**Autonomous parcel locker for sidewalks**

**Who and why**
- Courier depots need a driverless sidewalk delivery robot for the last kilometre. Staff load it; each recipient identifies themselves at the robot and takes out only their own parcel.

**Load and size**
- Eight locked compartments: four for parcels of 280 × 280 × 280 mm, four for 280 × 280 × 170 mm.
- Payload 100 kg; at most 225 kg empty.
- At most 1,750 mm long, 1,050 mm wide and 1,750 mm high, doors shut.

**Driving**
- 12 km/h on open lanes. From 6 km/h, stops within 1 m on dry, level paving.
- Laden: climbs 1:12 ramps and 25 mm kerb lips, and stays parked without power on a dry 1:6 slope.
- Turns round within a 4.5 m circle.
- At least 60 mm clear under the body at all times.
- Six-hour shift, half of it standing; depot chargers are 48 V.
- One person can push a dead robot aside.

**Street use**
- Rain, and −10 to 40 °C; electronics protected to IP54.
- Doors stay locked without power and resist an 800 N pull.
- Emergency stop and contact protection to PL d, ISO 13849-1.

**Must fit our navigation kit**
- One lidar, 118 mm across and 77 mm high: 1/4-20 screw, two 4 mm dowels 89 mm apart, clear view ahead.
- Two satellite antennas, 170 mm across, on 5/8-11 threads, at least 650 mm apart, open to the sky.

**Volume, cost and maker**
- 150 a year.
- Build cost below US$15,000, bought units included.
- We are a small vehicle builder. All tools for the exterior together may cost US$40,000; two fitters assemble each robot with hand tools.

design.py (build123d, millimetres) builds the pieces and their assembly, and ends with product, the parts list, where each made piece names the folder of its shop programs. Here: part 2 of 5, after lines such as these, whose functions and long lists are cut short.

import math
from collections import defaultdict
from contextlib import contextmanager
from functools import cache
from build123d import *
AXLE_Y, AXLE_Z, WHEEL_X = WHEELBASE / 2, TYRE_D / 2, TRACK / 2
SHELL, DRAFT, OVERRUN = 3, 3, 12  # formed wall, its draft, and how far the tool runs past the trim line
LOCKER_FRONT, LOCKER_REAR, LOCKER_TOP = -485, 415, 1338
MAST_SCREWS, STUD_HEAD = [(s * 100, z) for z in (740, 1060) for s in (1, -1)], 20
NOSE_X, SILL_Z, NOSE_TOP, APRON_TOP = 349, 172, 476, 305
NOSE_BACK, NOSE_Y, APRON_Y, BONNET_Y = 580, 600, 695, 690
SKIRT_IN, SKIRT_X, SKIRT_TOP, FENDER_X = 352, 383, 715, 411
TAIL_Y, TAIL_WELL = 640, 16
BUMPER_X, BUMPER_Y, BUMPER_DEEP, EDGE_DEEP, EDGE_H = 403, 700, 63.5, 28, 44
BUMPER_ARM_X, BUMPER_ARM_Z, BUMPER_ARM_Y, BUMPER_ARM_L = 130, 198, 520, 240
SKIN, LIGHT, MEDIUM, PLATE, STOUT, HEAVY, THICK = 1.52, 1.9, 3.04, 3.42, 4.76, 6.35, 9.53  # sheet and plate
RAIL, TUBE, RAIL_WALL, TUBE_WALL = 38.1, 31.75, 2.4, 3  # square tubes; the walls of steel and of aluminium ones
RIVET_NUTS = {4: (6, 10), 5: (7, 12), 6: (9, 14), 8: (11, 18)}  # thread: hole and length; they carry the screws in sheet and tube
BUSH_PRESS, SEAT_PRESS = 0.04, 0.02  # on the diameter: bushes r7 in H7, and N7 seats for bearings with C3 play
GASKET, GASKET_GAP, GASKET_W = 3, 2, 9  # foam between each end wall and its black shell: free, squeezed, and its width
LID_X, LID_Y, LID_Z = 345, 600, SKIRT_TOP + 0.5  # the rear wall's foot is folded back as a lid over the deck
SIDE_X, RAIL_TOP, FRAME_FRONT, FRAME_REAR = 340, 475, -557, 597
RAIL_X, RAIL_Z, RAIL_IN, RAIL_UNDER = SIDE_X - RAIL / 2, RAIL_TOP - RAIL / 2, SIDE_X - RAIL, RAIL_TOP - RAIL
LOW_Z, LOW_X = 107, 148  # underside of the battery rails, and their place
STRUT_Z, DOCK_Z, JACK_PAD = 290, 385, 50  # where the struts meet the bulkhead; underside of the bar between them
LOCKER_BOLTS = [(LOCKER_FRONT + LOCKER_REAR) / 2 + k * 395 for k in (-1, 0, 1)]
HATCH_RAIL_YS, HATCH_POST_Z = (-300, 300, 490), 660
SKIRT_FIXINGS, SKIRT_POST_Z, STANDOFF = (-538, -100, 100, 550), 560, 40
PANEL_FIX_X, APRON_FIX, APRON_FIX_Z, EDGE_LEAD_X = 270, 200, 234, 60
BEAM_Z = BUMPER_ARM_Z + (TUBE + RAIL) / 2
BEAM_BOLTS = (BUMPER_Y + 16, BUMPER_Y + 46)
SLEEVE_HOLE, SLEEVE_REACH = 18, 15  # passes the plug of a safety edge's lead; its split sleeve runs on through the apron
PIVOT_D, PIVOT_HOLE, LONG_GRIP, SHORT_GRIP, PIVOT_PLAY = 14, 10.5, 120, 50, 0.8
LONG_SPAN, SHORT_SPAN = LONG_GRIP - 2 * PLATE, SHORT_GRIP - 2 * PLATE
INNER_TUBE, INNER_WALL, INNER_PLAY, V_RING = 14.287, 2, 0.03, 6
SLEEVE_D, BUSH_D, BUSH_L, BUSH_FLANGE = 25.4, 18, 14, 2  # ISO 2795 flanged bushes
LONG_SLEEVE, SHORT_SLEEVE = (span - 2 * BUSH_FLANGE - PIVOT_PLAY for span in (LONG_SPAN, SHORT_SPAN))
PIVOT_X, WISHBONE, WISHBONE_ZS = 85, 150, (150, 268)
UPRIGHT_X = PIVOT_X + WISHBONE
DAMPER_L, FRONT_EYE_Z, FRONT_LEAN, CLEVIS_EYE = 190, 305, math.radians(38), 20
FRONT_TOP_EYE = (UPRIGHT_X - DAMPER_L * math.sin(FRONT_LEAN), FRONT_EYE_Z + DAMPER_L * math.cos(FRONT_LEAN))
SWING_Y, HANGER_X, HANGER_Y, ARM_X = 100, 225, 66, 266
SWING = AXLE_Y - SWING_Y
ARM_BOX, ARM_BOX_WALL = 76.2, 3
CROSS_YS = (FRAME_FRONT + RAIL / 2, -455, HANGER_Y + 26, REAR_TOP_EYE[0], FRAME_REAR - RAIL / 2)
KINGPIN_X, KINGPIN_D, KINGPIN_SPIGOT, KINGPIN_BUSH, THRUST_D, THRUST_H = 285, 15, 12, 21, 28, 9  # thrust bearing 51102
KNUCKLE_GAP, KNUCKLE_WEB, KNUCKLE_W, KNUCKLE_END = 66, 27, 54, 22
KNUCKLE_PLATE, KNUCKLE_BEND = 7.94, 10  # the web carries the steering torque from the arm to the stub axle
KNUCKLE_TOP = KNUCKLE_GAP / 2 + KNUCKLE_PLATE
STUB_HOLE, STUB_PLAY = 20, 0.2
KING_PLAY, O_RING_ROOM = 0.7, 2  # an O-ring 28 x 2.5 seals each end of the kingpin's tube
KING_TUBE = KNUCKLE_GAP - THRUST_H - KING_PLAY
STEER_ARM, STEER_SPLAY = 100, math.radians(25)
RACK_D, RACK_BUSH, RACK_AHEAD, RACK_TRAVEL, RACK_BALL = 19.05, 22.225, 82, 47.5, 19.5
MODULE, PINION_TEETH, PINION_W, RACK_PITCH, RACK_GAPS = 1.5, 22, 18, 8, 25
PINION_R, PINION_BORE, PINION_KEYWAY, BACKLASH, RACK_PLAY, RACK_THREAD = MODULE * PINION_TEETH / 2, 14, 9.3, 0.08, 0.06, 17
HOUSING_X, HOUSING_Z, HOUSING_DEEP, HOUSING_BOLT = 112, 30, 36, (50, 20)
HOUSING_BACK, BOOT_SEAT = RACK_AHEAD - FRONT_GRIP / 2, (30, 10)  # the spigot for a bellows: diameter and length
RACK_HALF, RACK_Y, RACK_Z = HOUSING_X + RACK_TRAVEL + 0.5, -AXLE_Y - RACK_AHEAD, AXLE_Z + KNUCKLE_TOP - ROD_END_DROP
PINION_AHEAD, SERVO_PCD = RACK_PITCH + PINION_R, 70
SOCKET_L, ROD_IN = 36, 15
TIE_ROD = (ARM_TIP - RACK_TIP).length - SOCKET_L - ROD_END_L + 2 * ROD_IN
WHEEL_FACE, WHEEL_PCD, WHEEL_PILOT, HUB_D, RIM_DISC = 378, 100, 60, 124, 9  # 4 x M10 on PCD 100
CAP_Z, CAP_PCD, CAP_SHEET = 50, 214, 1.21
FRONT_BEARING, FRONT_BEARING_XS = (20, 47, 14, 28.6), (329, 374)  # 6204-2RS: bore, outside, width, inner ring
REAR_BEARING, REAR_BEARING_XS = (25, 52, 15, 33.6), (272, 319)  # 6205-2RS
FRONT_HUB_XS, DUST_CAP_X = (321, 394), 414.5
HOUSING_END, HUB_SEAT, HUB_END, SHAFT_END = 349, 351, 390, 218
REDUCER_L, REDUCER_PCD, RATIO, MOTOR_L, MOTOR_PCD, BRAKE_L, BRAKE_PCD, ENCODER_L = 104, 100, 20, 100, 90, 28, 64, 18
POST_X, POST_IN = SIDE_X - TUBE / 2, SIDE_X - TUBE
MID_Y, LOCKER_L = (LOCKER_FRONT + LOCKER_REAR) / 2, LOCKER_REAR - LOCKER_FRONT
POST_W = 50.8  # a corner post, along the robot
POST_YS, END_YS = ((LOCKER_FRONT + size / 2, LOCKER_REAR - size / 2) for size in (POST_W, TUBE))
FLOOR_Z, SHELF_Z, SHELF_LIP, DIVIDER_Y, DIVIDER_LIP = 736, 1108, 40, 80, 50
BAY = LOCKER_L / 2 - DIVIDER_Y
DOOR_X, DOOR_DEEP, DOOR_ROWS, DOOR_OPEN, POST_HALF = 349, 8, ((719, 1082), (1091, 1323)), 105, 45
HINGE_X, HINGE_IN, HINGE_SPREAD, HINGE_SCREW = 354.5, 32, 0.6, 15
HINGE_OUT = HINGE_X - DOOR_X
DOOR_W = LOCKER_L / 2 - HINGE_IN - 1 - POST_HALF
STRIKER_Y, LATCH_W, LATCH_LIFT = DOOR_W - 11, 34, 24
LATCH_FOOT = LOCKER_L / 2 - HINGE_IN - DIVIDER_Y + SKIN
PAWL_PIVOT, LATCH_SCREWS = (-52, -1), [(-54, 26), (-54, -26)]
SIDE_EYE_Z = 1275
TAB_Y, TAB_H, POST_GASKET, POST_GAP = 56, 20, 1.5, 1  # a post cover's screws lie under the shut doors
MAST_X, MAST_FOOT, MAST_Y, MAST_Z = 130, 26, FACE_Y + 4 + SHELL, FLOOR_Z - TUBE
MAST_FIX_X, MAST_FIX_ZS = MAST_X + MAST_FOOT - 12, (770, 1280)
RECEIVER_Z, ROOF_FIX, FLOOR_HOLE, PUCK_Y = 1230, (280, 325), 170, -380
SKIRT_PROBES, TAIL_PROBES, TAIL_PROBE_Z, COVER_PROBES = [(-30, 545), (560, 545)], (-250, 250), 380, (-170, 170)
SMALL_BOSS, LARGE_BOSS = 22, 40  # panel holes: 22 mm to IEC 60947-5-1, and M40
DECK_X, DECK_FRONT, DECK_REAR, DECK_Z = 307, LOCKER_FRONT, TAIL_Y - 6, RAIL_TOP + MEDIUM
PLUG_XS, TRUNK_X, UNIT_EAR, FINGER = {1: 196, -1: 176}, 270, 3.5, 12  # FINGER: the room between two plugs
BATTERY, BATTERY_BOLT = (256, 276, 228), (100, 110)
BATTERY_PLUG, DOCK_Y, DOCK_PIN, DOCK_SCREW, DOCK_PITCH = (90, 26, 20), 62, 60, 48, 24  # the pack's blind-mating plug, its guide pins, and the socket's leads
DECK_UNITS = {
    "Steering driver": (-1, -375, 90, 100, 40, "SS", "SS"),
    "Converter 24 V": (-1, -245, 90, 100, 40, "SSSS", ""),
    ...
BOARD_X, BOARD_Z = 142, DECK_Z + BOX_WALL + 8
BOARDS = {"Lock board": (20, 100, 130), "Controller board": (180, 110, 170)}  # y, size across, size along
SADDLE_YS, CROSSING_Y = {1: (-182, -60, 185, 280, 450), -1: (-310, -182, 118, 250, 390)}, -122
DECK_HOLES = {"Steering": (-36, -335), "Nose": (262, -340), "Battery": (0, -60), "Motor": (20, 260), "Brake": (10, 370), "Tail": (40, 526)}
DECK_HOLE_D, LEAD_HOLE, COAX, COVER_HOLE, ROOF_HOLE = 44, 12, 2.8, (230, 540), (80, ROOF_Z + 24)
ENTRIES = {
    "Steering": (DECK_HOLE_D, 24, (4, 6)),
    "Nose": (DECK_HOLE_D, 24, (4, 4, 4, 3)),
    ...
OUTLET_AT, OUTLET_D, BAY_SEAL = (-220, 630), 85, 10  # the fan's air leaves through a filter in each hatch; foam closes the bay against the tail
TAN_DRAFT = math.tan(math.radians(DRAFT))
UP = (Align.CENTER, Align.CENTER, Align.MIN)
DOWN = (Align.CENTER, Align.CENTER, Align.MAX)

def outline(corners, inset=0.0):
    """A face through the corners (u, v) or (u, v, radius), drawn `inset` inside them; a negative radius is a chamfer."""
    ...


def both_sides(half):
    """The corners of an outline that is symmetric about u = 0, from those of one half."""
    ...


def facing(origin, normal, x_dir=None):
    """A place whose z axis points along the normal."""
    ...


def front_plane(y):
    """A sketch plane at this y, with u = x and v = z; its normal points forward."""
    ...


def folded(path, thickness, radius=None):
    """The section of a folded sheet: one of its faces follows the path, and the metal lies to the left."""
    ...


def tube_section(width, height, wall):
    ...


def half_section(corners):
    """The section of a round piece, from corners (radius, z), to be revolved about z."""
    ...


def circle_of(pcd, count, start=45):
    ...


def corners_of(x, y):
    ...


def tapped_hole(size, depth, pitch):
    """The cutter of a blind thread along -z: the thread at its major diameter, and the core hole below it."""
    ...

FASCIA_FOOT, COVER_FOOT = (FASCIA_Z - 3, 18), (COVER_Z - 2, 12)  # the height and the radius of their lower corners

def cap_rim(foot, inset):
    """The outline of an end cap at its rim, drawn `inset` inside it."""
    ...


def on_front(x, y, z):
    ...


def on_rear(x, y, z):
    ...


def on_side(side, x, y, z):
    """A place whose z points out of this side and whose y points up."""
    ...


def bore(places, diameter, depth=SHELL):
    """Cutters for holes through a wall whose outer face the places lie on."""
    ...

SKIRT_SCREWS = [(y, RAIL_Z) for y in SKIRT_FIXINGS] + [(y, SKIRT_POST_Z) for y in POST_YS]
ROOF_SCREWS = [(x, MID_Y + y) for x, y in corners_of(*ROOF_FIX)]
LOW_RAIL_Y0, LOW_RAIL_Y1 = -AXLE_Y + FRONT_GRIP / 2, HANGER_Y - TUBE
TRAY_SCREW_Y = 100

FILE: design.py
@cache
def make_bulkhead():
    """Carries the wishbones, the front dampers and the steering gear; y is the height above the floor."""
    with BuildPart() as plate:
        with BuildSketch():
            add(outline(both_sides([(165, LOW_Z - 2, 12), (165, 360, 60), (238, RAIL_UNDER + 3, 20), (RAIL_IN, RAIL_UNDER + 3), (RAIL_IN, RAIL_TOP)])))
            with Locations(*[(s * x, z) for s in (1, -1) for x, z in [FRONT_TOP_EYE, *[(PIVOT_X, z) for z in WISHBONE_ZS]]]):
                Circle(PIVOT_HOLE / 2, mode=Mode.SUBTRACT)
            with Locations(*[(x, RACK_Z + z) for x, z in corners_of(*HOUSING_BOLT)]):
                Circle(3.3, mode=Mode.SUBTRACT)
            with Locations((0, 360)):
                RectangleRounded(240, 120, 25, mode=Mode.SUBTRACT)
            with Locations((0, 168)):
                RectangleRounded(100, 36, 16, mode=Mode.SUBTRACT)
        extrude(amount=STOUT)
    return plate.part


@cache
def make_bulkhead_tie():
    with BuildPart() as tie:
        extrude(Plane.XZ * tube_section(TUBE, TUBE, RAIL_WALL), amount=LONG_SPAN / 2, both=True)
        add(bore([facing((0, 0, -TUBE / 2), (0, 0, -1))], 5.5), mode=Mode.SUBTRACT)  # vent
    return tie.part


STRUT_RUN = Vector(0, CROSS_YS[2] - RAIL / 2 - LOW_RAIL_Y0, RAIL_Z - STRUT_Z)
STRUT_ANGLE = STRUT_RUN.get_angle(Vector(0, 1, 0))


@cache
def make_strut():
    """Leads a kerb's blow from the upper wishbones to the middle cross tube; y = 0 is its front end."""
    with BuildPart() as strut:
        extrude(front_plane(-TUBE) * tube_section(TUBE, TUBE, RAIL_WALL), amount=-STRUT_RUN.length - 2 * TUBE)
        mitre = Vector(0, 1, 0).rotate(Axis.X, -STRUT_ANGLE)
        split(bisect_by=Plane((0, 0, 0), z_dir=mitre))
        split(bisect_by=Plane((0, STRUT_RUN.length, 0), z_dir=-mitre))
        add(bore([facing((0, 60, -TUBE / 2), (0, 0, -1))], 5.5), mode=Mode.SUBTRACT)  # vent
    return strut.part


@cache
def make_dock_bar():
    """Lies between the struts and carries the battery's socket."""
    with BuildPart() as bar:
        with BuildSketch():
            Rectangle(2 * LOW_X - TUBE, 44)
            RectangleRounded(72, 22, 6, mode=Mode.SUBTRACT)
            with Locations((DOCK_SCREW, 0), (-DOCK_SCREW, 0)):
                Circle(2.75, mode=Mode.SUBTRACT)
        extrude(amount=STOUT)
    return bar.part


@cache
def make_jack_pad():
    """Its hole takes the peg of a jack's saddle."""
    with BuildPart() as pad:
        with BuildSketch():
            RectangleRounded(JACK_PAD, JACK_PAD, 6)
            Circle(6, mode=Mode.SUBTRACT)
        extrude(amount=-HEAVY)
    return pad.part


@cache
def make_battery_rail():
    with BuildPart() as rail:
        extrude(Plane.XZ * tube_section(TUBE, TUBE, RAIL_WALL), amount=(LOW_RAIL_Y1 - LOW_RAIL_Y0) / 2, both=True)
        add(bore([facing((0, s * TRAY_SCREW_Y, -TUBE / 2), (0, 0, -1)) for s in (1, -1)], RIVET_NUTS[6][0]), mode=Mode.SUBTRACT)
    return rail.part


@cache
def make_low_cross_tube():
    with BuildPart() as tube:
        extrude(Plane.YZ * tube_section(TUBE, TUBE, RAIL_WALL), amount=HANGER_X + LONG_GRIP / 2, both=True)
    return tube.part


@cache
def make_hanger():
    """The channel that carries a trailing arm; y = 0 is the face of its web."""
    half, deep = LONG_GRIP / 2, 52
    with BuildPart() as hanger:
        with BuildSketch(Plane.XY.offset(LOW_Z)):
            add(folded([(-half, deep), (-half, 0), (half, 0), (half, deep)], PLATE))
        extrude(amount=RAIL_UNDER - LOW_Z)
        with Locations(on_side(1, 0, SWING_Y - HANGER_Y, AXLE_Z)):
            Hole(PIVOT_HOLE / 2)
        with Locations(on_front(0, 0, 290), on_front(0, 0, 375)):
            Hole(30)
    return hanger.part


@cache
def make_clevis():
    """Takes a rear damper's eye; z = 0 is its back."""
    half = SHORT_GRIP / 2
    with BuildPart() as clevis:
        with BuildSketch(Plane.XZ):
            add(folded([(-half, CLEVIS_EYE + 15), (-half, 0), (half, 0), (half, CLEVIS_EYE + 15)], PLATE))
        extrude(amount=15, both=True)
        fillet(clevis.edges().filter_by(Axis.X).group_by(Axis.Z)[-1], 12)
        with Locations(on_side(1, 0, 0, CLEVIS_EYE)):
            Hole(PIVOT_HOLE / 2)
    return clevis.part


BUMPER_POST = RAIL_UNDER - BUMPER_ARM_Z - TUBE / 2


@cache
def make_bumper_post():
    with BuildPart() as post:
        extrude(tube_section(TUBE, TUBE, RAIL_WALL), amount=BUMPER_POST)
        add(bore([on_side(1, TUBE / 2, 0, 30)], 5.5), mode=Mode.SUBTRACT)  # vent
    return post.part


@cache
def make_bumper_arm():
    """y = 0 is its inner end; a tow strap goes round the pair."""
    with BuildPart() as arm:
        extrude(Plane.XZ * tube_section(TUBE, TUBE, RAIL_WALL), amount=-BUMPER_ARM_L)
        seats = [Pos(0, y - BUMPER_ARM_Y, TUBE / 2) for y in BEAM_BOLTS]
        add(bore(seats, 6.6, RAIL_WALL), mode=Mode.SUBTRACT)
        add(bore([at * Pos(0, 0, -TUBE) * Rot(180, 0, 0) for at in seats], 12, RAIL_WALL), mode=Mode.SUBTRACT)  # the screws' heads pass here
    return arm.part


@cache
def make_apron_plate():
    """Stands on the bumper arms behind the nose or the tail; y = 0 is its lower edge."""
    foot = BUMPER_ARM_Z + TUBE / 2
    with BuildPart() as plate:
        with BuildSketch():
            add(outline(both_sides([(APRON_FIX + 15, 0, 4), (APRON_FIX + 15, 40, 8)])))
            with Locations(*[(s * APRON_FIX, APRON_FIX_Z - foot) for s in (1, -1)]):
                Circle(RIVET_NUTS[5][0] / 2, mode=Mode.SUBTRACT)
            with Locations((EDGE_LEAD_X, BEAM_Z - foot)):
                Circle(SLEEVE_HOLE / 2 + 1, mode=Mode.SUBTRACT)
        extrude(amount=PLATE)
    return plate.part


@cache
def make_bumper_beam():
    """y = 0 is its inner face."""
    with BuildPart() as beam:
        extrude(Pos(0, BUMPER_DEEP / 2) * Plane.YZ.location * tube_section(BUMPER_DEEP, RAIL, TUBE_WALL), amount=BUMPER_X - 4, both=True)
        add(bore([facing((s * BUMPER_ARM_X, y - BUMPER_Y, -RAIL / 2), (0, 0, -1)) for y in BEAM_BOLTS for s in (1, -1)], RIVET_NUTS[6][0]), mode=Mode.SUBTRACT)
        with Locations(on_rear(-EDGE_LEAD_X, 0, 0)):
            Hole(SLEEVE_HOLE / 2)
    return beam.part


@cache
def make_undertray():
    """Carries the battery, and comes down with it."""
    with BuildPart() as tray:
        with BuildSketch():
            RectangleRounded(2 * LOW_X + TUBE, LOW_RAIL_Y1 - LOW_RAIL_Y0 - 4, 12)
            with Locations(*corners_of(LOW_X, TRAY_SCREW_Y), *corners_of(*BATTERY_BOLT)):
                Circle(3.5, mode=Mode.SUBTRACT)
        extrude(amount=MEDIUM)
    return tray.part


def unit_place(name):
    """A unit on the deck: its x points outward, and its plugs stand on x = 0."""
    side, y = DECK_UNITS[name][:2]
    return Pos(side * PLUG_XS[side], y, DECK_Z) * Rot(0, 0, 90 - 90 * side)


def unit_screws(across, along):
    spots = [(-across / 2 + x, y) for x, y in corners_of(across / 2 - 12, along / 2 + 7)]
    return spots if across * along > 10000 else spots[::2]


def board_screws(name):
    _, across, along = BOARDS[name]
    return corners_of(across / 2 - 5, along / 2 - 5) + ([(across / 2 - 5, 0), (5 - across / 2, 0)] if along > 150 else [])


DECK_SCREWS = [(s * (PANEL_FIX_X - 35), y) for y in CROSS_YS[1:] for s in (1, -1)]
SADDLES = [Pos(side * TRUNK_X, y) for side, ys in SADDLE_YS.items() for y in ys] + [Pos(0, CROSSING_Y) * Rot(0, 0, 90)]
HATCH_REAR = NOSE_BACK - 1


@cache
def make_deck():
    with BuildPart() as deck:
        with BuildSketch():
            add(outline(both_sides([(SIDE_X - 1, DECK_REAR, 6), (SIDE_X - 1, HATCH_REAR - 4, 2), (DECK_X, HATCH_REAR - 4), (DECK_X, DECK_FRONT, 6)])))
            with Locations(*DECK_SCREWS):
                Circle(2.75, mode=Mode.SUBTRACT)
            with Locations(*[(unit_place(name) * Pos(x, y)).position - Vector(0, 0, DECK_Z) for name, unit in DECK_UNITS.items() for x, y in unit_screws(*unit[2:4])]):
                Circle(RIVET_NUTS[4][0] / 2, mode=Mode.SUBTRACT)
            with Locations(*[(BOARD_X + x, BOARDS[name][0] + y) for name in BOARDS for x, y in board_screws(name)]):
                Circle(1.5, mode=Mode.SUBTRACT)
            with Locations(*SADDLES):
                Circle(3, mode=Mode.SUBTRACT)
            with Locations(*DECK_HOLES.values()):
                Circle(DECK_HOLE_D / 2, mode=Mode.SUBTRACT)
        extrude(amount=MEDIUM)
    return deck.part


@cache
def make_tail_seal():
    """Closed-cell foam, bonded on the deck; the tail's wall presses 3 into it."""
    near, wide = NOSE_BACK + 4, 14
    side = lambda y: NOSE_X - (y - NOSE_BACK) * TAN_DRAFT
    outer = [(side(near), near), (side(TAIL_Y), TAIL_Y, 10)]
    inner = [(side(TAIL_Y - wide) - wide, TAIL_Y - wide, 4), (side(near) - wide, near)]
    with BuildPart() as seal:
        with BuildSketch():
            add(outline([*both_sides(outer), *both_sides(inner[::-1])[::-1]]))
        extrude(amount=BAY_SEAL)
    return seal.part


@cache
def make_hatch_seal():
    """Closed-cell foam, bonded on a hatch; the tail's rim presses 3.5 into it."""
    with BuildPart() as seal:
        with BuildSketch():
            Rectangle(12, SKIRT_TOP - 1 - RAIL_TOP)
        extrude(amount=BAY_SEAL)
    return seal.part


HATCH_SCREWS = [(y, RAIL_Z) for y in HATCH_RAIL_YS] + [(y, HATCH_POST_Z) for y in POST_YS]


@cache
def make_hatch():
    """Keeps the wheels' spray from the deck, behind a skirt; x runs along the robot, and y is the height above the floor."""
    low, high, rear = RAIL_Z - 16, SKIRT_TOP - 1, HATCH_REAR
    with BuildPart() as hatch:
        with BuildSketch():
            add(outline([(LOCKER_FRONT, low, 4), (rear, low, 4), (rear, high, 4), (LOCKER_FRONT, high, 4)]))
            with Locations(*HATCH_SCREWS):
                Circle(3, mode=Mode.SUBTRACT)
            with Locations(*[at for at in SKIRT_SCREWS if at[0] > LOCKER_FRONT]):  # it slides off over the skirt's standoffs
                Circle(10, mode=Mode.SUBTRACT)
            with Locations(*SKIRT_PROBES):
                Circle(ENTRIES["Hatch"][0] / 2, mode=Mode.SUBTRACT)
            with Locations(OUTLET_AT):
                Circle(OUTLET_D / 2, mode=Mode.SUBTRACT)
        extrude(amount=SKIN)
    return hatch.part


def bare_board(name):
    _, across, along = BOARDS[name]
    with BuildPart() as board:
        with BuildSketch():
            Rectangle(across, along)
            with Locations(*board_screws(name)):
                Circle(1.6, mode=Mode.SUBTRACT)
        extrude(amount=1.6)
    return board.part


@cache
def make_lock_board():
    return bare_board("Lock board")


@cache
def make_controller_board():
    return bare_board("Controller board")


# The boards' sockets, as (x, y) on the board
LOCK_SOCKETS = {**{f"latch {k + 1}": (-40 if k < 4 else 40, (k % 4 - 1.5) * 26) for k in range(8)}, "12 V": (-15, 57), "bus": (15, 57)}
SOCKET_YS = (-66, -49, -32, -15, 15, 32, 49, 66)
CONTROLLER_SOCKETS = {
    **{name: (46, y) for y, name in zip(SOCKET_YS, ["24 V", "charge pilot", "brake release", "lock bus", "computer", "safety", "battery", "probes"])},
    **{name: (-46, y) for y, name in zip(SOCKET_YS, ["charge relay", "fan", "left lamp", "right lamp", "left strip", "right strip", "left tail", "right tail"])},
}
SOCKETS = {name: (x, BOARDS[board][0] + y) for board, spots in (("Lock board", LOCK_SOCKETS), ("Controller board", CONTROLLER_SOCKETS)) for name, (x, y) in spots.items()}
# Where each lead leaves the box, and its size: those of the inner row pass between those of the outer one.
BOX_WAYS = {name: (y + (9 if x < 0 else 0), 5 if name.endswith(" V") else 3.5 if "latch" in name else 4) for name, (x, y) in SOCKETS.items() if "bus" not in name}


# ---------------------------------------------------------------- suspension
def sleeve(length):
    """A pivot sleeve, reamed for two bushes after welding."""
    with BuildPart() as part:
        revolve(half_section([(BUSH_D / 2, -length / 2, -0.5), (SLEEVE_D / 2, -length / 2), (SLEEVE_D / 2, length / 2), (BUSH_D / 2, length / 2, -0.5)]), Axis.Z)
    return part.part


@cache
def make_long_sleeve():
    return sleeve(LONG_SLEEVE)


@cache
def make_short_sleeve():
    return sleeve(SHORT_SLEEVE)


def inner_sleeve(length):
    with BuildPart() as part:
        with BuildSketch():
            Circle((PIVOT_D - INNER_PLAY) / 2)
            Circle(INNER_TUBE / 2 - INNER_WALL, mode=Mode.SUBTRACT)
        extrude(amount=length / 2, both=True)
        chamfer(part.edges().filter_by(GeomType.CIRCLE).group_by(SortBy.RADIUS)[-1], 0.3)
    return part.part


@cache
def make_long_inner_sleeve():
    return inner_sleeve(LONG_SPAN)


@cache
def make_short_inner_sleeve():
    return inner_sleeve(SHORT_SPAN)


@cache
def make_wishbone_web():
    near, far = SLEEVE_D / 2, WISHBONE - SLEEVE_D / 2
    with BuildPart() as web:
        with BuildSketch():
            add(outline([(near, -47), (near + 12, -47, 10), (far - 16, -14, 20), (far, -14), (far, 14), (far - 16, 14, 20), (near + 12, 47, 10), (near, 47)]))
            add(outline([(near + 16, -28, 8), (far - 36, -4, 3), (far - 36, 4, 3), (near + 16, 28, 8)]), mode=Mode.SUBTRACT)
        extrude(amount=HEAVY / 2, both=True)
    return web.part


def spacer(bore_d, outside, length):
    with BuildPart() as part:
        revolve(half_section([(bore_d / 2, 0, -0.3), (outside / 2, 0, -0.3), (outside / 2, length, -0.3), (bore_d / 2, length, -0.3)]), Axis.Z)
    return part.part


@cache
def make_damper_spacer():
    return spacer(PIVOT_D + 0.2, 20, (LONG_SPAN - SHORT_SPAN) / 2)


KING_TUBE_Z, KING_SKIRT = AXLE_Z - KNUCKLE_GAP / 2 + THRUST_H, THRUST_H - O_RING_ROOM
KING_TOP = KING_TUBE + KING_PLAY - O_RING_ROOM  # floor of the upper O-ring's recess
CHEEK_HALF, UPRIGHT_WEB_X, UPRIGHT_WEB_ZS = 18, -14, (174, 228)


@cache
def make_cheek():
    """One side of an upright; x = 0 on its pivots, and y is the height above the floor."""
    half, nose, low, high = CHEEK_HALF, KINGPIN_X - UPRIGHT_X + 4, UPRIGHT_WEB_ZS[0] - 2, UPRIGHT_WEB_ZS[1] + 1.5
    foot, head = WISHBONE_ZS[0] - half, FRONT_EYE_Z + half
    with BuildPart() as cheek:
        with BuildSketch():
            add(outline([(-half, foot, 17), (half, foot, 17), (half, low, 8), (nose, low, 2), (nose, high, 2), (half, high, 8), (half, head, 17), (-half, head, 17)]))
            with Locations(*[(0, z) for z in (*WISHBONE_ZS, FRONT_EYE_Z)]):
                Circle(PIVOT_HOLE / 2, mode=Mode.SUBTRACT)
        extrude(amount=PLATE)
    return cheek.part


@cache
def make_upright_web():
    """Closes the cheeks and the kingpin's tube to a box; x = 0 on the pivots, and z is the height above the floor."""
    (low, high), tube = UPRIGHT_WEB_ZS, KINGPIN_X - UPRIGHT_X
    with BuildPart() as web:
        with BuildSketch(Plane.XZ):
            add(folded([(tube - 10, high), (UPRIGHT_WEB_X, high), (UPRIGHT_WEB_X, low), (tube - 10, low)], PLATE))
        extrude(amount=SHORT_SPAN / 2, both=True)
        with Locations((tube, 0, AXLE_Z)):
            Hole(SHORT_SPAN / 2)
    return web.part


@cache
def make_kingpin_tube():
    """z = 0 lies on the thrust bearing, which runs in grease under its skirt."""
    r, way, skirt, recess = SHORT_SPAN / 2, KINGPIN_BUSH / 2, THRUST_D / 2 + 0.2, 16.75
    with BuildPart() as tube:
        revolve(half_section([(way, 0, -0.5), (skirt, 0), (skirt, -KING_SKIRT, -0.3), (r, -KING_SKIRT, -1), (r, KING_TUBE, -2.5), (recess, KING_TUBE), (recess, KING_TOP), (way, KING_TOP, -0.5)]), Axis.Z)
    return tube.part


@cache
def make_trailing_arm():
    """x runs from the pivot to the axle."""
    with BuildPart() as arm:
        with BuildSketch():
            Circle(24)
            with Locations((SWING, 0)):
                Circle(63)
            lean = math.asin((63 - 24) / SWING)
            add(outline([(x - r * math.sin(lean), s * r * math.cos(lean)) for x, r, s in ((0, 24, -1), (SWING, 63, -1), (SWING, 63, 1), (0, 24, 1))]))
            Circle(SLEEVE_D / 2 + 0.1, mode=Mode.SUBTRACT)
            with Locations((SWING, 0)):
                Circle(34.1, mode=Mode.SUBTRACT)
                with Locations(*circle_of(REDUCER_PCD, 4)):
                    Circle(4.5, mode=Mode.SUBTRACT)
        extrude(amount=THICK)
    return arm.part


@cache
def make_arm_box():
    """The closed section that takes the wheel's and the damper's twist to the pivot sleeve, at y = 0."""
    with BuildPart() as box:
        extrude(front_plane(-20) * tube_section(ARM_BOX, RAIL, ARM_BOX_WALL), amount=68 - SWING - 20)
        with Locations(on_side(1, 0, 0, 0)):
            Hole(SLEEVE_D / 2 + 0.05)
    return box.part


# ---------------------------------------------------------------- steering
@cache
def make_knuckle():
    """A clevis about the kingpin (z), whose web carries the stub axle."""
    web = KNUCKLE_WEB + KNUCKLE_PLATE
    with BuildPart() as knuckle:
        with BuildSketch(Plane.XZ):
            add(folded([(-KNUCKLE_END, -KNUCKLE_TOP), (web, -KNUCKLE_TOP), (web, KNUCKLE_TOP), (-KNUCKLE_END, KNUCKLE_TOP)], KNUCKLE_PLATE, KNUCKLE_BEND))
        extrude(amount=KNUCKLE_W / 2, both=True)
        fillet(knuckle.edges().filter_by(Axis.Z).group_by(Axis.X)[0], KNUCKLE_END - 2)
        add(bore([Pos(0, 0, KNUCKLE_TOP)], KINGPIN_D, KNUCKLE_PLATE), mode=Mode.SUBTRACT)
        add(bore([Pos(0, 0, -KNUCKLE_GAP / 2)], KINGPIN_SPIGOT + 0.1, KNUCKLE_PLATE), mode=Mode.SUBTRACT)
        add(bore([on_side(1, web, 0, 0)], STUB_HOLE, KNUCKLE_PLATE), mode=Mode.SUBTRACT)
    return knuckle.part


@cache
def make_steering_arm():
    with BuildPart() as arm:
        with BuildSketch():
            Circle(17)
            with Locations((STEER_ARM, 0)):
                Circle(13)
            lean = math.asin(4 / STEER_ARM)
            add(outline([(x + r * math.sin(lean), s * r * math.cos(lean)) for x, r, s in ((0, 17, -1), (STEER_ARM, 13, -1), (STEER_ARM, 13, 1), (0, 17, 1))]))
            Circle(KINGPIN_D / 2, mode=Mode.SUBTRACT)
            with Locations((STEER_ARM, 0)):
                Circle(5.1, mode=Mode.SUBTRACT)
        extrude(amount=THICK / 2, both=True)
    return arm.part


STUB_X = KINGPIN_X + KNUCKLE_WEB + KNUCKLE_PLATE
STUB_NUT_X = FRONT_BEARING_XS[1] + FRONT_BEARING[2]
STUB_BEVEL = 4  # the spigot's groove is welded full from inside the clevis, so the seal's collar stays free of weld


@cache
def make_stub_axle():
    """z = 0 lies on the knuckle's web; the seat takes two bearings 6204, the thread is M16."""
    spigot, seat, step = (STUB_HOLE - STUB_PLAY) / 2, FRONT_BEARING_XS[0] - STUB_X, STUB_NUT_X - STUB_X - 1
    with BuildPart() as stub:
        revolve(half_section([(0, -KNUCKLE_PLATE), (spigot, -KNUCKLE_PLATE, -STUB_BEVEL), (spigot, 0), (14, 0), (14, seat, -0.5), (9.99, seat), (9.99, step, -0.5), (8, step), (8, step + 26, -1.5), (0, step + 26)]), Axis.Z)
    return stub.part


KINGPIN_SHANK, KINGPIN_TAIL = KNUCKLE_GAP + KNUCKLE_PLATE + THICK + 0.6, 26
KINGPIN_RELIEF = (-KINGPIN_SHANK - 6.15, -KINGPIN_SHANK - 3)


@cache
def make_kingpin():
    """z = 0 is under its head, which stands clear: the M12 nut clamps only the knuckle's lower flange, against the shank's shoulder."""
    r, spigot, end, (low, high) = KINGPIN_D / 2 - 0.015, KINGPIN_SPIGOT / 2, -KINGPIN_SHANK, KINGPIN_RELIEF
    with BuildPart() as pin:
        revolve(half_section([(0, 6), (11, 6, -0.5), (11, 0), (r, 0), (r, end, -0.2), (spigot, end), (spigot, high), (4.7, high), (4.7, low), (spigot, low), (spigot, end - KINGPIN_TAIL, -1.3), (0, end - KINGPIN_TAIL)]), Axis.Z)
        with Locations((0, 13.5, 6), (0, -13.5, 6)):  # flats for a 17 mm spanner
            Box(30, 10, 4.5, align=DOWN, mode=Mode.SUBTRACT)
    return pin.part


def tooth_gap(x):
    """A gap of the rack, in its plan: the teeth point to -y."""
    flank, root, tip = math.tan(math.radians(20)), 1.25 * MODULE, 2 * MODULE
    half = math.pi * MODULE / 4 + BACKLASH / 2
    return outline([(x + s * (half - d * flank), d - RACK_PITCH) for s, d in ((-1, root), (1, root), (1, -tip), (-1, -tip))])


@cache
def make_rack():
    with BuildPart() as rack:
        with BuildSketch(Plane.YZ):
            Circle((RACK_D - RACK_PLAY) / 2)
        extrude(amount=RACK_HALF, both=True)
        with BuildSketch():
            add([tooth_gap((k - RACK_GAPS // 2) * math.pi * MODULE) for k in range(RACK_GAPS)])
        extrude(amount=RACK_D, both=True, mode=Mode.SUBTRACT)
        with Locations(*[on_side(s, RACK_HALF, 0, 0) for s in (1, -1)]):
            add(tapped_hole(10, RACK_THREAD, 1.5), mode=Mode.SUBTRACT)
    return rack.part


@cache
def make_pinion():
    """Involute teeth, one of them on +y; the keyway is DIN 6885, 5 mm."""
    base, root, tip = PINION_R * math.cos(math.radians(20)), PINION_R - 1.25 * MODULE, PINION_R + MODULE
    involute = lambda r: math.tan(math.acos(min(base / r, 1))) - math.acos(min(base / r, 1))
    half = lambda r: (math.pi * MODULE / 4 - BACKLASH / 2) / PINION_R + involute(PINION_R) - involute(r)
    at = lambda r, a: (r * math.cos(a), r * math.sin(a))
    radii, step = [base + (tip - base) * k / 4 for k in range(5)], 2 * math.pi / PINION_TEETH
    with BuildPart() as pinion:
        with BuildSketch():
            with BuildLine():
                for a in (math.pi / 2 + k * step for k in range(PINION_TEETH)):
                    for s in (-1, 1):
                        Line(at(root, a + s * half(base)), at(base, a + s * half(base)))
                        Spline(*[at(r, a + s * half(r)) for r in radii])
                    ThreePointArc(at(tip, a - half(tip)), at(tip, a), at(tip, a + half(tip)))
                    ThreePointArc(at(root, a + half(base)), at(root, a + step / 2), at(root, a + step - half(base)))
            make_face()
            Circle(PINION_BORE / 2, mode=Mode.SUBTRACT)
            Rectangle(PINION_KEYWAY, 5, align=(Align.MIN, Align.CENTER), mode=Mode.SUBTRACT)
        extrude(amount=PINION_W / 2, both=True)
    return pinion.part


HOUSING_NOSE, RACK_WAY, SERVO_THREAD = 33, 20, 12
HOUSING_PLAN = both_sides([(HOUSING_X, HOUSING_BACK), (HOUSING_X, HOUSING_BACK - HOUSING_DEEP), (HOUSING_NOSE, HOUSING_BACK - HOUSING_DEEP, 10), (HOUSING_NOSE, -PINION_AHEAD - HOUSING_NOSE, 8)])
PINION_POCKET, RACK_SEAT = (38, 50), 16


@cache
def make_rack_housing():
    """The rack runs along x through the origin, and the pinion stands in a pocket ahead of it."""
    with BuildPart() as housing:
        with BuildSketch():
            add(outline(HOUSING_PLAN))
        extrude(amount=HOUSING_Z, both=True)
        for side in (1, -1):
            with BuildSketch(Plane(on_side(side, HOUSING_X, 0, 0))):
                Rectangle(4 * HOUSING_Z, 4 * HOUSING_Z)
                Circle(BOOT_SEAT[0] / 2, mode=Mode.SUBTRACT)
            extrude(amount=-BOOT_SEAT[1], mode=Mode.SUBTRACT)
        with Locations(on_side(1, 0, 0, 0)):
            Hole(RACK_WAY / 2)
        with Locations(*[on_side(s, HOUSING_X, 0, 0) for s in (1, -1)]):
            add(Solid.revolve(half_section([(0, 0), (RACK_BUSH / 2, 0), (RACK_BUSH / 2, -RACK_SEAT), (0, -RACK_SEAT)]), 360, Axis.Z), mode=Mode.SUBTRACT)
        with Locations((0, -PINION_AHEAD, HOUSING_Z)):
            Cylinder(PINION_POCKET[0] / 2, PINION_POCKET[1], align=DOWN, mode=Mode.SUBTRACT)
            with Locations(*circle_of(SERVO_PCD, 4)):
                add(tapped_hole(5, SERVO_THREAD, 0.8), mode=Mode.SUBTRACT)
        with Locations(*[on_front(x, 0, z) for x, z in corners_of(*HOUSING_BOLT)]):
            Hole(3.3)
    return housing.part


@cache
def make_tie_rod():
    """M10 at both ends, and a cross hole for the bar that sets the toe."""
    half, thread = TIE_ROD / 2, ROD_IN + 13
    with BuildPart() as rod:
        revolve(half_section([(0, -half), (5, -half, -1.2), (5, thread - half), (6.35, thread - half, -0.6), (6.35, half - thread, -0.6), (5, half - thread), (5, half, -1.2), (0, half)]), Axis.Z)
        with Locations(on_side(1, 0, 0, 0)):
            Hole(2.25)
    return rod.part


# ---------------------------------------------------------------- hubs and drives
HUB_KEYWAY = 15.8
CIRCLIP = (2, 55, 2.15)  # DIN 472 for 52 mm: thickness, groove diameter, groove width


@cache
def make_front_hub():
    """z = 0 is the wheel's face; a bearing 6204 goes in from each end against the shoulder, and then the lip seal and the dust cap."""
    seat, pilot = (FRONT_BEARING[1] - SEAT_PRESS) / 2, WHEEL_PILOT / 2 - 0.05
    back, front, low, high = (x - WHEEL_FACE for x in (*FRONT_HUB_XS, FRONT_BEARING_XS[0] + FRONT_BEARING[2], FRONT_BEARING_XS[1]))
    with BuildPart() as hub:
        revolve(half_section([(seat, front, -1), (pilot, front, -1), (pilot, 0), (HUB_D / 2, 0, -0.5), (HUB_D / 2, -16, -0.5), (31, -16), (31, back, -1), (seat, back, -1),
                              (seat, low), (20.5, low), (20.5, high), (seat, high)]), Axis.Z)
        with Locations(*circle_of(WHEEL_PCD, 4)):
            Hole(5)
    return hub.part

@cache
def make_rear_hub():
    """z = 0 is the wheel's face; the keyway is DIN 6885, 8 mm."""
    back, front = HUB_SEAT - WHEEL_FACE, HUB_END - WHEEL_FACE
    with BuildPart() as hub:
        revolve(half_section([(12.5, front, -0.5), (22, front, -0.5), (22, 6), (WHEEL_PILOT / 2 - 0.05, 6, -1), (WHEEL_PILOT / 2 - 0.05, 0), (HUB_D / 2, 0, -0.5), (HUB_D / 2, -12, -0.5), (22, -12), (22, back, -1), (12.5, back, -0.5)]), Axis.Z)
        Box(HUB_KEYWAY, KEY_W, 80, align=(Align.MIN, Align.CENTER, Align.CENTER), mode=Mode.SUBTRACT)
        with Locations(*circle_of(WHEEL_PCD, 4)):
            Hole(5)
    return hub.part


HOUSING_X0, HOUSING_FLANGE = ARM_X + THICK, 12


@cache
def make_bearing_housing():
    """z = 0 lies on the trailing arm; one bore takes two bearings 6205, their circlip and the lip seal."""
    seat, end = (REAR_BEARING[1] - SEAT_PRESS) / 2, HOUSING_END - HOUSING_X0
    floor, clip = REAR_BEARING_XS[0] - HOUSING_X0, REAR_BEARING_XS[1] + REAR_BEARING[2] - HOUSING_X0
    _, groove, width = CIRCLIP
    with BuildPart() as housing:
        revolve(half_section([(23, -THICK - 4), (33.98, -THICK - 4, -1), (33.98, 0), (60, 0, -0.5), (60, HOUSING_FLANGE, -0.5), (35, HOUSING_FLANGE), (35, end, -1), (seat, end, -1),
                              (seat, clip + width), (groove / 2, clip + width), (groove / 2, clip), (seat, clip), (seat, floor), (23, floor)]), Axis.Z)
        with Locations(*circle_of(REDUCER_PCD, 4)):
            Hole(4.5)
    return housing.part


HUB_WASHER = 4
SHAFT_COLLAR, SHAFT_TIP = (ARM_X, REAR_BEARING_XS[0]), HUB_END + HUB_WASHER + 21
KEY_W, KEY_H, KEY_DEPTH = 8, 7, 4  # DIN 6885, for 25 mm
SHAFT_KEYS = [(SHAFT_END + 22, 40), ((HUB_SEAT + HUB_END) / 2 - 1, 36)]  # place and length


@cache
def make_wheel_shaft():
    """z is the place along the axle: the reducer's end, a collar, the bearing seat, the hub's seat, M16. The hub's nut clamps all that lies on it against the collar."""
    (low, high), seat = SHAFT_COLLAR, REAR_BEARING_XS[1] + REAR_BEARING[2]
    with BuildPart() as shaft:
        revolve(half_section([(0, SHAFT_END), (12.49, SHAFT_END, -1), (12.49, low), (15.5, low, -0.5), (15.5, high, -0.5), (12.506, high), (12.506, seat), (12.49, seat + 0.5),
                              (12.49, HUB_END - 1, -0.5), (8, HUB_END - 1), (8, SHAFT_TIP, -1.5), (0, SHAFT_TIP)]), Axis.Z)
        for at, length in SHAFT_KEYS:
            with BuildSketch(Plane.YZ.offset(REAR_BEARING[0] / 2 - KEY_DEPTH)), Locations((0, at)):
                SlotOverall(length, KEY_W, rotation=90)
            extrude(amount=10, mode=Mode.SUBTRACT)
    return shaft.part


def bearing_gap(xs, bearing):
    return xs[1] - xs[0] - bearing[2]


@cache
def make_front_inner_spacer():
    return spacer(20.2, 25, bearing_gap(FRONT_BEARING_XS, FRONT_BEARING))


@cache
def make_rear_inner_spacer():
    return spacer(25.2, 31, bearing_gap(REAR_BEARING_XS, REAR_BEARING))


@cache
def make_rear_outer_spacer():
    return spacer(46, 51.8, bearing_gap(REAR_BEARING_XS, REAR_BEARING))


CAP_PATH = [(0, CAP_Z + 11), (25, CAP_Z + 11), (62, CAP_Z + 7.5), (98, CAP_Z), (117, CAP_Z), (127, CAP_Z - 5)]  # its inner face


@cache
def make_hub_cap():
    """A spun disc; z = 0 is the wheel's middle plane."""
    with BuildPart() as cap:
        with BuildSketch(Plane.XZ):
            add(folded(CAP_PATH, CAP_SHEET, 20))
        revolve(axis=Axis.Z)
        with Locations(*circle_of(CAP_PCD, 3, 90)):
            Hole(2.25)
    return cap.part


# ---------------------------------------------------------------- locker
POST_Z = RAIL_TOP + TUBE
DOOR_ZS = [(low + high) / 2 for low, high in DOOR_ROWS]
DOOR_HS = [high - low for low, high in DOOR_ROWS]
HINGE_ZS = [[s * round(HINGE_SPREAD * h / 2) for s in (-1, 1)] for h in DOOR_HS]
TAB_ZS = [z + dz for z, row in zip(DOOR_ZS, HINGE_ZS) for dz in row]
HINGE_FIX_Y, LEAF_FIX_Y, RIVET_HOLE, RIVET_HEAD = -19, 20, 4.9, 8.8


@cache
def make_sill():
    with BuildPart() as sill:
        extrude(Plane.XZ * tube_section(TUBE, TUBE, TUBE_WALL), amount=LOCKER_L / 2, both=True)
        add(bore([facing((RAIL_X - POST_X, y - MID_Y, -TUBE / 2), (0, 0, -1)) for y in LOCKER_BOLTS], RIVET_NUTS[8][0]), mode=Mode.SUBTRACT)
    return sill.part


def post(hand):
    """A corner post, with the hinges' holes toward its outer corner (hand * y); z is the height above the floor."""
    y = hand * (POST_W / 2 - HINGE_IN - HINGE_FIX_Y)
    with BuildPart() as part:
        extrude(Pos(0, 0, POST_Z) * tube_section(TUBE, POST_W, TUBE_WALL), amount=LOCKER_TOP - POST_Z)
        add(bore([on_side(1, TUBE / 2, y, z + dz + s * HINGE_SCREW) for z, row in zip(DOOR_ZS, HINGE_ZS) for dz in row for s in (1, -1)], RIVET_HOLE), mode=Mode.SUBTRACT)
        add(bore([on_side(1, TUBE / 2, 0, z) for z in (SKIRT_POST_Z, HATCH_POST_Z)], RIVET_NUTS[5][0]), mode=Mode.SUBTRACT)
    return part.part


@cache
def make_post_a():
    return post(-1)


@cache
def make_post_b():
    return post(1)


@cache
def make_long_rail():
    with BuildPart() as rail:
        extrude(Plane.XZ * tube_section(TUBE, TUBE, TUBE_WALL), amount=LOCKER_L / 2 - POST_W, both=True)
    return rail.part


@cache
def make_end_rail():
    with BuildPart() as rail:
        extrude(Plane.YZ * tube_section(TUBE, TUBE, TUBE_WALL), amount=POST_IN, both=True)
    return rail.part


@cache
def make_floor():
    x, y, inside, notch = SIDE_X - 5, LOCKER_L / 2, POST_IN - 0.5, POST_W + 0.5
    with BuildPart() as floor:
        with BuildSketch():
            add(outline(both_sides([(inside, -y), (inside, notch - y), (x, notch - y), (x, y - notch), (inside, y - notch), (inside, y)])))
            with Locations((FLOOR_HOLE, 0), (-FLOOR_HOLE, 0)):
                Circle(DECK_HOLE_D / 2, mode=Mode.SUBTRACT)
        extrude(amount=SKIN)
    return floor.part


@cache
def make_ceiling():
    with BuildPart() as ceiling:
        with BuildSketch():
            RectangleRounded(2 * SIDE_X, LOCKER_L, 3)
            with Locations(*[(x, y - MID_Y) for x, y in ROOF_SCREWS]):
                Circle(RIVET_NUTS[5][0] / 2, mode=Mode.SUBTRACT)
        extrude(amount=SKIN)
    return ceiling.part


@cache
def make_rear_wall():
    """Closes the rear cover's rim, and its foot is folded back over the deck and the tail; y is the height above the floor."""
    with BuildPart() as wall:
        with BuildSketch():
            add(cap_rim(COVER_FOOT, -1))
        extrude(amount=SKIN)
        with BuildSketch(Plane.YZ):
            add(folded([(LID_Z, LID_Y - LOCKER_REAR), (LID_Z, 0), (LID_Z + 20, 0)], SKIN))
        extrude(amount=LID_X, both=True)
        add(bore([on_rear(-COVER_HOLE[0], LID_Z + SKIN, COVER_HOLE[1] - LOCKER_REAR)], DECK_HOLE_D), mode=Mode.SUBTRACT)
    return wall.part


MAST_FIXINGS = [(s * MAST_FIX_X, z) for z in MAST_FIX_ZS for s in (1, -1)]


@cache
def make_front_wall():
    """Closes the fascia's rim, with a window to the deck; y is the height above the floor."""
    low = RAIL_TOP + 17
    with BuildPart() as wall:
        with BuildSketch():
            add(cap_rim(FASCIA_FOOT, -1))
            with Locations((0, (low + MAST_Z) / 2)):
                RectangleRounded(2 * POST_IN - 4, MAST_Z - low, 10, mode=Mode.SUBTRACT)
            with Locations(*MAST_FIXINGS):
                Circle(3, mode=Mode.SUBTRACT)
            with Locations(ROOF_HOLE):
                Circle(ENTRIES["Roof"][0] / 2, mode=Mode.SUBTRACT)
        extrude(amount=SKIN)
    return wall.part


def rim_gasket(foot):
    """Closed-cell foam, bonded to an end wall; the shell's rim squeezes it by a third."""
    with BuildPart() as gasket:
        with BuildSketch():
            add(cap_rim(foot, -1))
            add(cap_rim(foot, GASKET_W - 1), mode=Mode.SUBTRACT)
        extrude(amount=GASKET)
    return gasket.part


@cache
def make_fascia_gasket():
    return rim_gasket(FASCIA_FOOT)


@cache
def make_cover_gasket():
    return rim_gasket(COVER_FOOT)


@cache
def make_divider():
    """A wall of the centre post: y = 0 faces the compartments, and its lips, on +y, take the doors' seals and strikers and the post covers."""
    low, under = FLOOR_Z + SKIN, LOCKER_TOP - TUBE
    with BuildPart() as divider:
        with BuildSketch(Plane.XY.offset(low)):
            add(folded([(-SIDE_X, DIVIDER_LIP), (-SIDE_X, 0), (SIDE_X, 0), (SIDE_X, DIVIDER_LIP)], SKIN))
        extrude(amount=under - low)
        with Locations((0, 0, under)):
            Box(2 * POST_IN - 1, SKIN, TUBE, align=(Align.CENTER, Align.MIN, Align.MIN))
        with BuildSketch(Plane.YZ), Locations(*[(STRIKER_Y - LATCH_FOOT + SKIN, z) for z in DOOR_ZS]):
            RectangleRounded(25, 8, 2)
        extrude(amount=SIDE_X, both=True, mode=Mode.SUBTRACT)
        add(bore([on_front(s * (HINGE_X + x), 0, z + dz) for z in DOOR_ZS for x, dz in LATCH_SCREWS for s in (1, -1)], 4.5), mode=Mode.SUBTRACT)
        add(bore([on_side(s, SIDE_X, DIVIDER_Y - TAB_Y, z) for z in TAB_ZS for s in (1, -1)], RIVET_NUTS[4][0]), mode=Mode.SUBTRACT)
    return divider.part


@cache
def make_shelf():
    """y = 0 lies against the end wall and z = 0 is its top; its lips show white between the doors."""
    notch = POST_W + 0.5
    with BuildPart() as shelf:
        with BuildSketch(front_plane(notch)):
            add(folded([(SIDE_X, -SHELF_LIP), (SIDE_X, 0), (-SIDE_X, 0), (-SIDE_X, -SHELF_LIP)], SKIN))
        extrude(amount=notch - BAY)
        Box(2 * POST_IN - 1, notch, SKIN, align=(Align.CENTER, Align.MIN, Align.MAX))
    return shelf.part


@cache
def make_lower_spine():
    with BuildPart() as spine:
        with BuildSketch():
            Rectangle(BAY, SHELF_Z - FLOOR_Z - 2 * SKIN, align=(Align.MIN, Align.MIN))
        extrude(amount=SKIN / 2, both=True)
    return spine.part


@cache
def make_upper_spine():
    high, notch = LOCKER_TOP - SHELF_Z, TUBE + 0.5
    with BuildPart() as spine:
        with BuildSketch():
            add(outline([(0, 0), (BAY, 0), (BAY, high), (notch, high), (notch, high - notch), (0, high - notch)]))
        extrude(amount=SKIN / 2, both=True)
    return spine.part


POST_COVER_SCREWS = [(s * TAB_Y, z) for z in TAB_ZS for s in (1, -1)]


def post_cover_outline():
    """A strip with eight tabs, which reach under the doors; y is the height above the floor."""
    edge, tip = POST_HALF - 3, TAB_Y + 9
    tabs = [c for z in TAB_ZS for c in ((edge, z - TAB_H / 2), (tip, z - TAB_H / 2, 4), (tip, z + TAB_H / 2, 4), (edge, z + TAB_H / 2))]
    with BuildSketch() as strip:
        add(outline(both_sides([(edge, DOOR_ROWS[0][0] - 2, 3), *tabs, (edge, DOOR_ROWS[1][1] + 2, 3)])))
        with Locations(*POST_COVER_SCREWS):
            Circle(2.25, mode=Mode.SUBTRACT)
    return strip.sketch


@cache
def make_post_cover():
    with BuildPart() as cover:
        with BuildSketch():
            add(post_cover_outline())
            with Locations((0, SIDE_EYE_Z)):
                Circle(SMALL_BOSS / 2 + 0.25, mode=Mode.SUBTRACT)
        extrude(amount=MEDIUM)
    return cover.part


@cache
def make_post_gasket():
    """Closed-cell foam, bonded behind a post cover."""
    with BuildPart() as gasket:
        with BuildSketch():
            add(post_cover_outline())
            add(outline(both_sides([(DIVIDER_Y - DIVIDER_LIP, FLOOR_Z - 4, 4), (DIVIDER_Y - DIVIDER_LIP, LOCKER_TOP - TUBE + 4, 4)])), mode=Mode.SUBTRACT)
        extrude(amount=POST_GASKET)
    return gasket.part


# A door and what it carries have their origin on the hinge line: x points out, y to the latch.
def pan(face, back, near, far, half):
    """A sheet at x = face, with four edges folded to x = back."""
    relief = 3 * SKIN
    with BuildPart() as sheet:
        with BuildSketch():
            add(folded([(back, near), (face, near), (face, far), (back, far)], SKIN))
        extrude(amount=half - relief, both=True)
        with BuildSketch(front_plane(near + relief)):
            add(folded([(back, -half), (face, -half), (face, half), (back, half)], SKIN))
        extrude(amount=2 * relief - far + near)
    return sheet.part


def door(row):
    with BuildPart() as skin:
        add(pan(-HINGE_OUT, -HINGE_OUT - DOOR_DEEP, 1, DOOR_W + 1, DOOR_HS[row] / 2))
        add(bore([on_side(1, -HINGE_OUT, LEAF_FIX_Y, z + s * HINGE_SCREW) for z in HINGE_ZS[row] for s in (1, -1)], 4.5), mode=Mode.SUBTRACT)
        with Locations(*[(SIDE_X + POST_GAP + MEDIUM + 0.4 - HINGE_X, DOOR_W, z) for z in HINGE_ZS[row]]):  # notches over the post cover's tabs
            Box(10, 10, TAB_H + 3, align=(Align.MAX, Align.CENTER, Align.CENTER), mode=Mode.SUBTRACT)
    return skin.part


LINER_FACE = HINGE_OUT + SKIN + 18


def liner(row):
    """A second pan, turned over and welded inside the seal: it makes the door a closed box."""
    with BuildPart() as inner:
        add(pan(LINER_FACE, HINGE_OUT + SKIN, LEAF_FIX_Y + 8, DOOR_W - 41, DOOR_HS[row] / 2 - 19))
    return inner.part


@cache
def make_lower_liner():
    return liner(0)


@cache
def make_upper_liner():
    return liner(1)


@cache
def make_lower_door():
    return door(0)


@cache
def make_upper_door():
    return door(1)


SEAL, SEAL_W = 10.5, 10  # soft EPDM foam of about 5 kPa, squeezed to 7.5 by some 35 N at the latch
SEAL_PLANE = Plane.YZ.offset(-HINGE_OUT - SKIN - SEAL)


def seal_corners(row, inset):
    half, near, far, radius = DOOR_HS[row] / 2 - 3.5 - inset, 4.5 + inset, DOOR_W - 25 - inset, 13 - inset
    return [(near, -half, radius), (far, -half, radius), (far, half, radius), (near, half, radius)]


def door_seal(row):
    with BuildPart() as seal:
        with BuildSketch(SEAL_PLANE):
            add(outline(seal_corners(row, 0)))
            add(outline(seal_corners(row, SEAL_W)), mode=Mode.SUBTRACT)
        extrude(amount=SEAL)
    return seal.part


@cache
def make_lower_seal():
    return door_seal(0)


@cache
def make_upper_seal():
    return door_seal(1)


STRIKER_BAR, PAWL_HOOK = -36, 4


@cache
def make_striker():
    """x as on the door."""
    root = -HINGE_OUT - SKIN
    with BuildPart() as striker:
        with BuildSketch():
            add(outline([(root, -9), (root, 9), (STRIKER_BAR - 5, 9, 4), (STRIKER_BAR - 5, -9, 4)]))
            with Locations((STRIKER_BAR + 7, 0)):
                RectangleRounded(14, 9, 1.5, mode=Mode.SUBTRACT)
        extrude(amount=MEDIUM / 2, both=True)
    return striker.part


# ---------------------------------------------------------------- standard parts
PITCH = {3: 0.5, 4: 0.7, 5: 0.8, 6: 1, 8: 1.25, 10: 1.5, 12: 1.75, 16: 2}
CAP_HEAD = {3: (5.5, 2.5), 4: (7, 3), 5: (8.5, 4), 6: (10, 5), 8: (13, 6), 10: (16, 8)}  # ISO 4762: head, key
BUTTON_HEAD = {3: (5.7, 2), 4: (7.6, 2.5), 5: (9.5, 3), 6: (10.5, 4)}  # ISO 7380: head, key
LOCK_NUT = {4: (7, 3.2, 5), 6: (10, 5.2, 7), 8: (13, 6.8, 9.2), 10: (16, 8.4, 11.4), 12: (18, 10.8, 14.4), 16: (24, 14.8, 19.6)}  # flats, hexagon, height


def hexagon(flats, z=0.0):
    return Pos(0, 0, z) * Face(Wire.make_polygon(circle_of(flats / math.cos(math.pi / 6), 6, 0)))


@cache
def make_cap_screw(d, length):
    head, key = CAP_HEAD[d]
    with BuildPart() as screw:
        revolve(half_section([(0, -length), (d / 2, -length, -0.12 * min(d, 5)), (d / 2, 0), (head / 2, 0), (head / 2, d, -0.1 * d), (0, d)]), Axis.Z)
        extrude(hexagon(key, d), amount=-0.55 * d, mode=Mode.SUBTRACT)
    return screw.part


@cache
def make_button_screw(d, length):
    head, key = BUTTON_HEAD[d]
    with BuildPart() as screw:
        revolve(half_section([(0, -length), (d / 2, -length, -0.12 * min(d, 5)), (d / 2, 0), (head / 2, 0), (head / 2, 0.08 * d), (0.45 * head, 0.22 * d), (0.2 * head + 0.2, 0.55 * d), (0, 0.55 * d)]), Axis.Z)
        extrude(hexagon(key, 0.55 * d), amount=-0.35 * d, mode=Mode.SUBTRACT)
    return screw.part


@cache
def make_panel_screw():
    """M5, with a wide head on a shoulder: it is tightened on the standoff, and the panel slides under it."""
    with BuildPart() as screw:
        revolve(half_section([(0, -SHELL - 8), (2.5, -SHELL - 8, -0.6), (2.5, -SHELL), (3.5, -SHELL), (3.5, 0), (8, 0), (8, 1), (4, 2.8), (0, 2.8)]), Axis.Z)
        extrude(hexagon(3, 2.8), amount=-2.5, mode=Mode.SUBTRACT)
    return screw.part


@cache
def make_bonding_stud():
    """M4 x 12, with a flat head that is bonded to a panel."""
    with BuildPart() as stud:
        revolve(half_section([(0, -12), (2, -12, -0.5), (2, 0), (STUD_HEAD / 2, 0), (STUD_HEAD / 2, 1.2), (0, 1.2)]), Axis.Z)
    return stud.part


@cache
def make_wheel_bolt():
    with BuildPart() as bolt:
        extrude(hexagon(16), amount=6.4)
        Cylinder(5, 25, align=DOWN)
    return bolt.part


@cache
def make_lock_nut(d):
    flats, high, overall = LOCK_NUT[d]
    with BuildPart() as nut:
        extrude(hexagon(flats), amount=high)
        Cylinder(0.47 * flats, overall, align=UP)
        Hole(d / 2)
    return nut.part


@cache
def make_thin_nut(d, flats, high):
    with BuildPart() as nut:
        extrude(hexagon(flats), amount=high)
        Hole(d / 2)
    return nut.part


@cache
def make_ring(bore_d, outside, length):
    """A washer, a plain bush, a bearing's ring, a seal or an insert."""
    with BuildPart() as ring:
        Cylinder(outside / 2, length, align=UP)
        Hole(bore_d / 2)
    return ring.part


@cache
def make_dowel():
    with BuildPart() as pin:
        Cylinder(2, 10, align=UP)
    return pin.part


@cache
def make_flanged_bush():
    """z = 0 is under its flange."""
    seat = (BUSH_D + BUSH_PRESS) / 2
    with BuildPart() as bush:
        revolve(half_section([(PIVOT_D / 2 + 0.02, BUSH_FLANGE), (11, BUSH_FLANGE), (11, 0), (seat, 0), (seat, -BUSH_L, -0.5), (PIVOT_D / 2 + 0.02, -BUSH_L)]), Axis.Z)
    return bush.part


@cache
def make_v_ring():
    """Stretched over a pivot sleeve; the fork, at z = 0, presses its lip back by 0.6."""
    r = SLEEVE_D / 2 - 0.4
    with BuildPart() as ring:
        revolve(half_section([(r, -V_RING), (r + 3, -V_RING), (r + 4, -2.6), (r + 1.6, -2.4), (r + 4.2, -0.2), (r + 3.6, 0.6), (r, -2)]), Axis.Z)
    return ring.part


@cache
def make_o_ring():
    with BuildPart() as ring:
        Torus(15.25, 1.25)
    return ring.part


@cache
def make_dust_cap():
    """A drawn cup; z = 0 lies on the hub's end."""
    r, high = FRONT_BEARING[1] / 2 + 0.035, DUST_CAP_X - FRONT_HUB_XS[1]
    with BuildPart() as cap:
        revolve(half_section([(r - 1, -5.5), (r, -5.5, -0.4), (r, 0), (r + 2, 0), (r + 2, 2), (r, 2), (r, high, 6), (0, high), (0, high - 1), (r - 1, high - 1, 5)]), Axis.Z)
    return cap.part


@cache
def make_circlip():
    thick, groove, _ = CIRCLIP
    with BuildPart() as clip:
        with BuildSketch():
            Circle(groove / 2)
            Circle(groove / 2 - 4.5, mode=Mode.SUBTRACT)
            Rectangle(groove, 10, align=(Align.MIN, Align.CENTER), mode=Mode.SUBTRACT)
        extrude(amount=thick)
    return clip.part


@cache
def make_key(width, high, length):
    with BuildPart() as key:
        with BuildSketch():
            SlotOverall(length, width, rotation=90)
        extrude(amount=high)
    return key.part


@cache
def make_standoff(d, flats, length, stud):
    """Hexagon, with a stud below z = 0 and a tapped hole on top."""
    with BuildPart() as pillar:
        extrude(hexagon(flats), amount=length)
        Cylinder(d / 2, stud, align=DOWN)
        with Locations((0, 0, length)):
            Hole(d / 2, min(2.4 * d, length - 2))
    return pillar.part


@cache
def make_grommet(sheet, hole):
    with BuildPart() as grommet:
        r, lip = hole / 2, hole / 2 + min(3, hole / 10)
        revolve(half_section([(r - 3, -2, 1), (lip, -2, 1), (lip, 0), (r, 0), (r, sheet), (lip, sheet), (lip, sheet + 2, 1), (r - 3, sheet + 2, 1)]), Axis.Z)
    return grommet.part


def entry_ways(name):
    _, pcd, sizes = ENTRIES[name]
    return circle_of(pcd, len(sizes), 0)


@cache
def make_entry(name, sheet):
    """A rubber plate, slit to each of its ways; z = 0 lies on the sheet."""
    hole, _, sizes = ENTRIES[name]
    r, lip = hole / 2, hole / 2 + min(3, hole / 10)
    with BuildPart() as entry:
        revolve(half_section([(0, -2), (lip, -2, 1), (lip, 0), (r, 0), (r, sheet), (lip, sheet), (lip, sheet + 2, 1), (0, sheet + 2)]), Axis.Z)
        for at, d in zip(entry_ways(name), sizes):
            with Locations(at):
                Hole(d / 2)
    return entry.part


@cache
def make_outlet():
    """Louvres over a filter mat; its collar's barb snaps behind the hatch."""
    r = OUTLET_D / 2 - 0.1
    with BuildPart() as outlet:
        revolve(half_section([(0, 0), (r - 1.5, 0), (r - 1.5, -8), (r, -8), (r + 0.5, -SKIN - 0.15), (r, -SKIN - 0.15), (r, 0), (r + 7, 0), (r + 7, 8, 3), (0, 8)]), Axis.Z)
        with Locations((0, 0, 8)), GridLocations(0, 10, 1, 6):
            Box(62, 5, 10, mode=Mode.SUBTRACT)
    return outlet.part


@cache
def make_saddle():
    """A push-in cable saddle; the cables run along y."""
    with BuildPart() as saddle:
        with BuildSketch(Plane.XZ), Locations((0, 47)):
            RectangleRounded(66, 94, 8)
            RectangleRounded(61, 89, 5.5, mode=Mode.SUBTRACT)
        extrude(amount=4, both=True)
        revolve(half_section([(0, 0), (2.9, 0), (2.9, -MEDIUM - 0.1), (3.4, -MEDIUM - 0.1), (2.2, -8), (0, -8)]), Axis.Z)  # split pin with a barb
        with Locations((0, 0, -8)):
            Box(2, 8, 8, align=UP, mode=Mode.SUBTRACT)
    return saddle.part


@cache
def make_end_cap():
    with BuildPart() as cap:
        with BuildSketch():
            RectangleRounded(BUMPER_DEEP, RAIL, TUBE_WALL + 0.5)
        extrude(amount=4)
        fillet(cap.edges().group_by(Axis.Z)[-1], 2.5)
        with BuildSketch():
            RectangleRounded(BUMPER_DEEP - 2 * TUBE_WALL, RAIL - 2 * TUBE_WALL, 0.6)
            Rectangle(BUMPER_DEEP - 2 * TUBE_WALL - 4, RAIL - 2 * TUBE_WALL - 4, mode=Mode.SUBTRACT)
        extrude(amount=-14)
    return cap.part
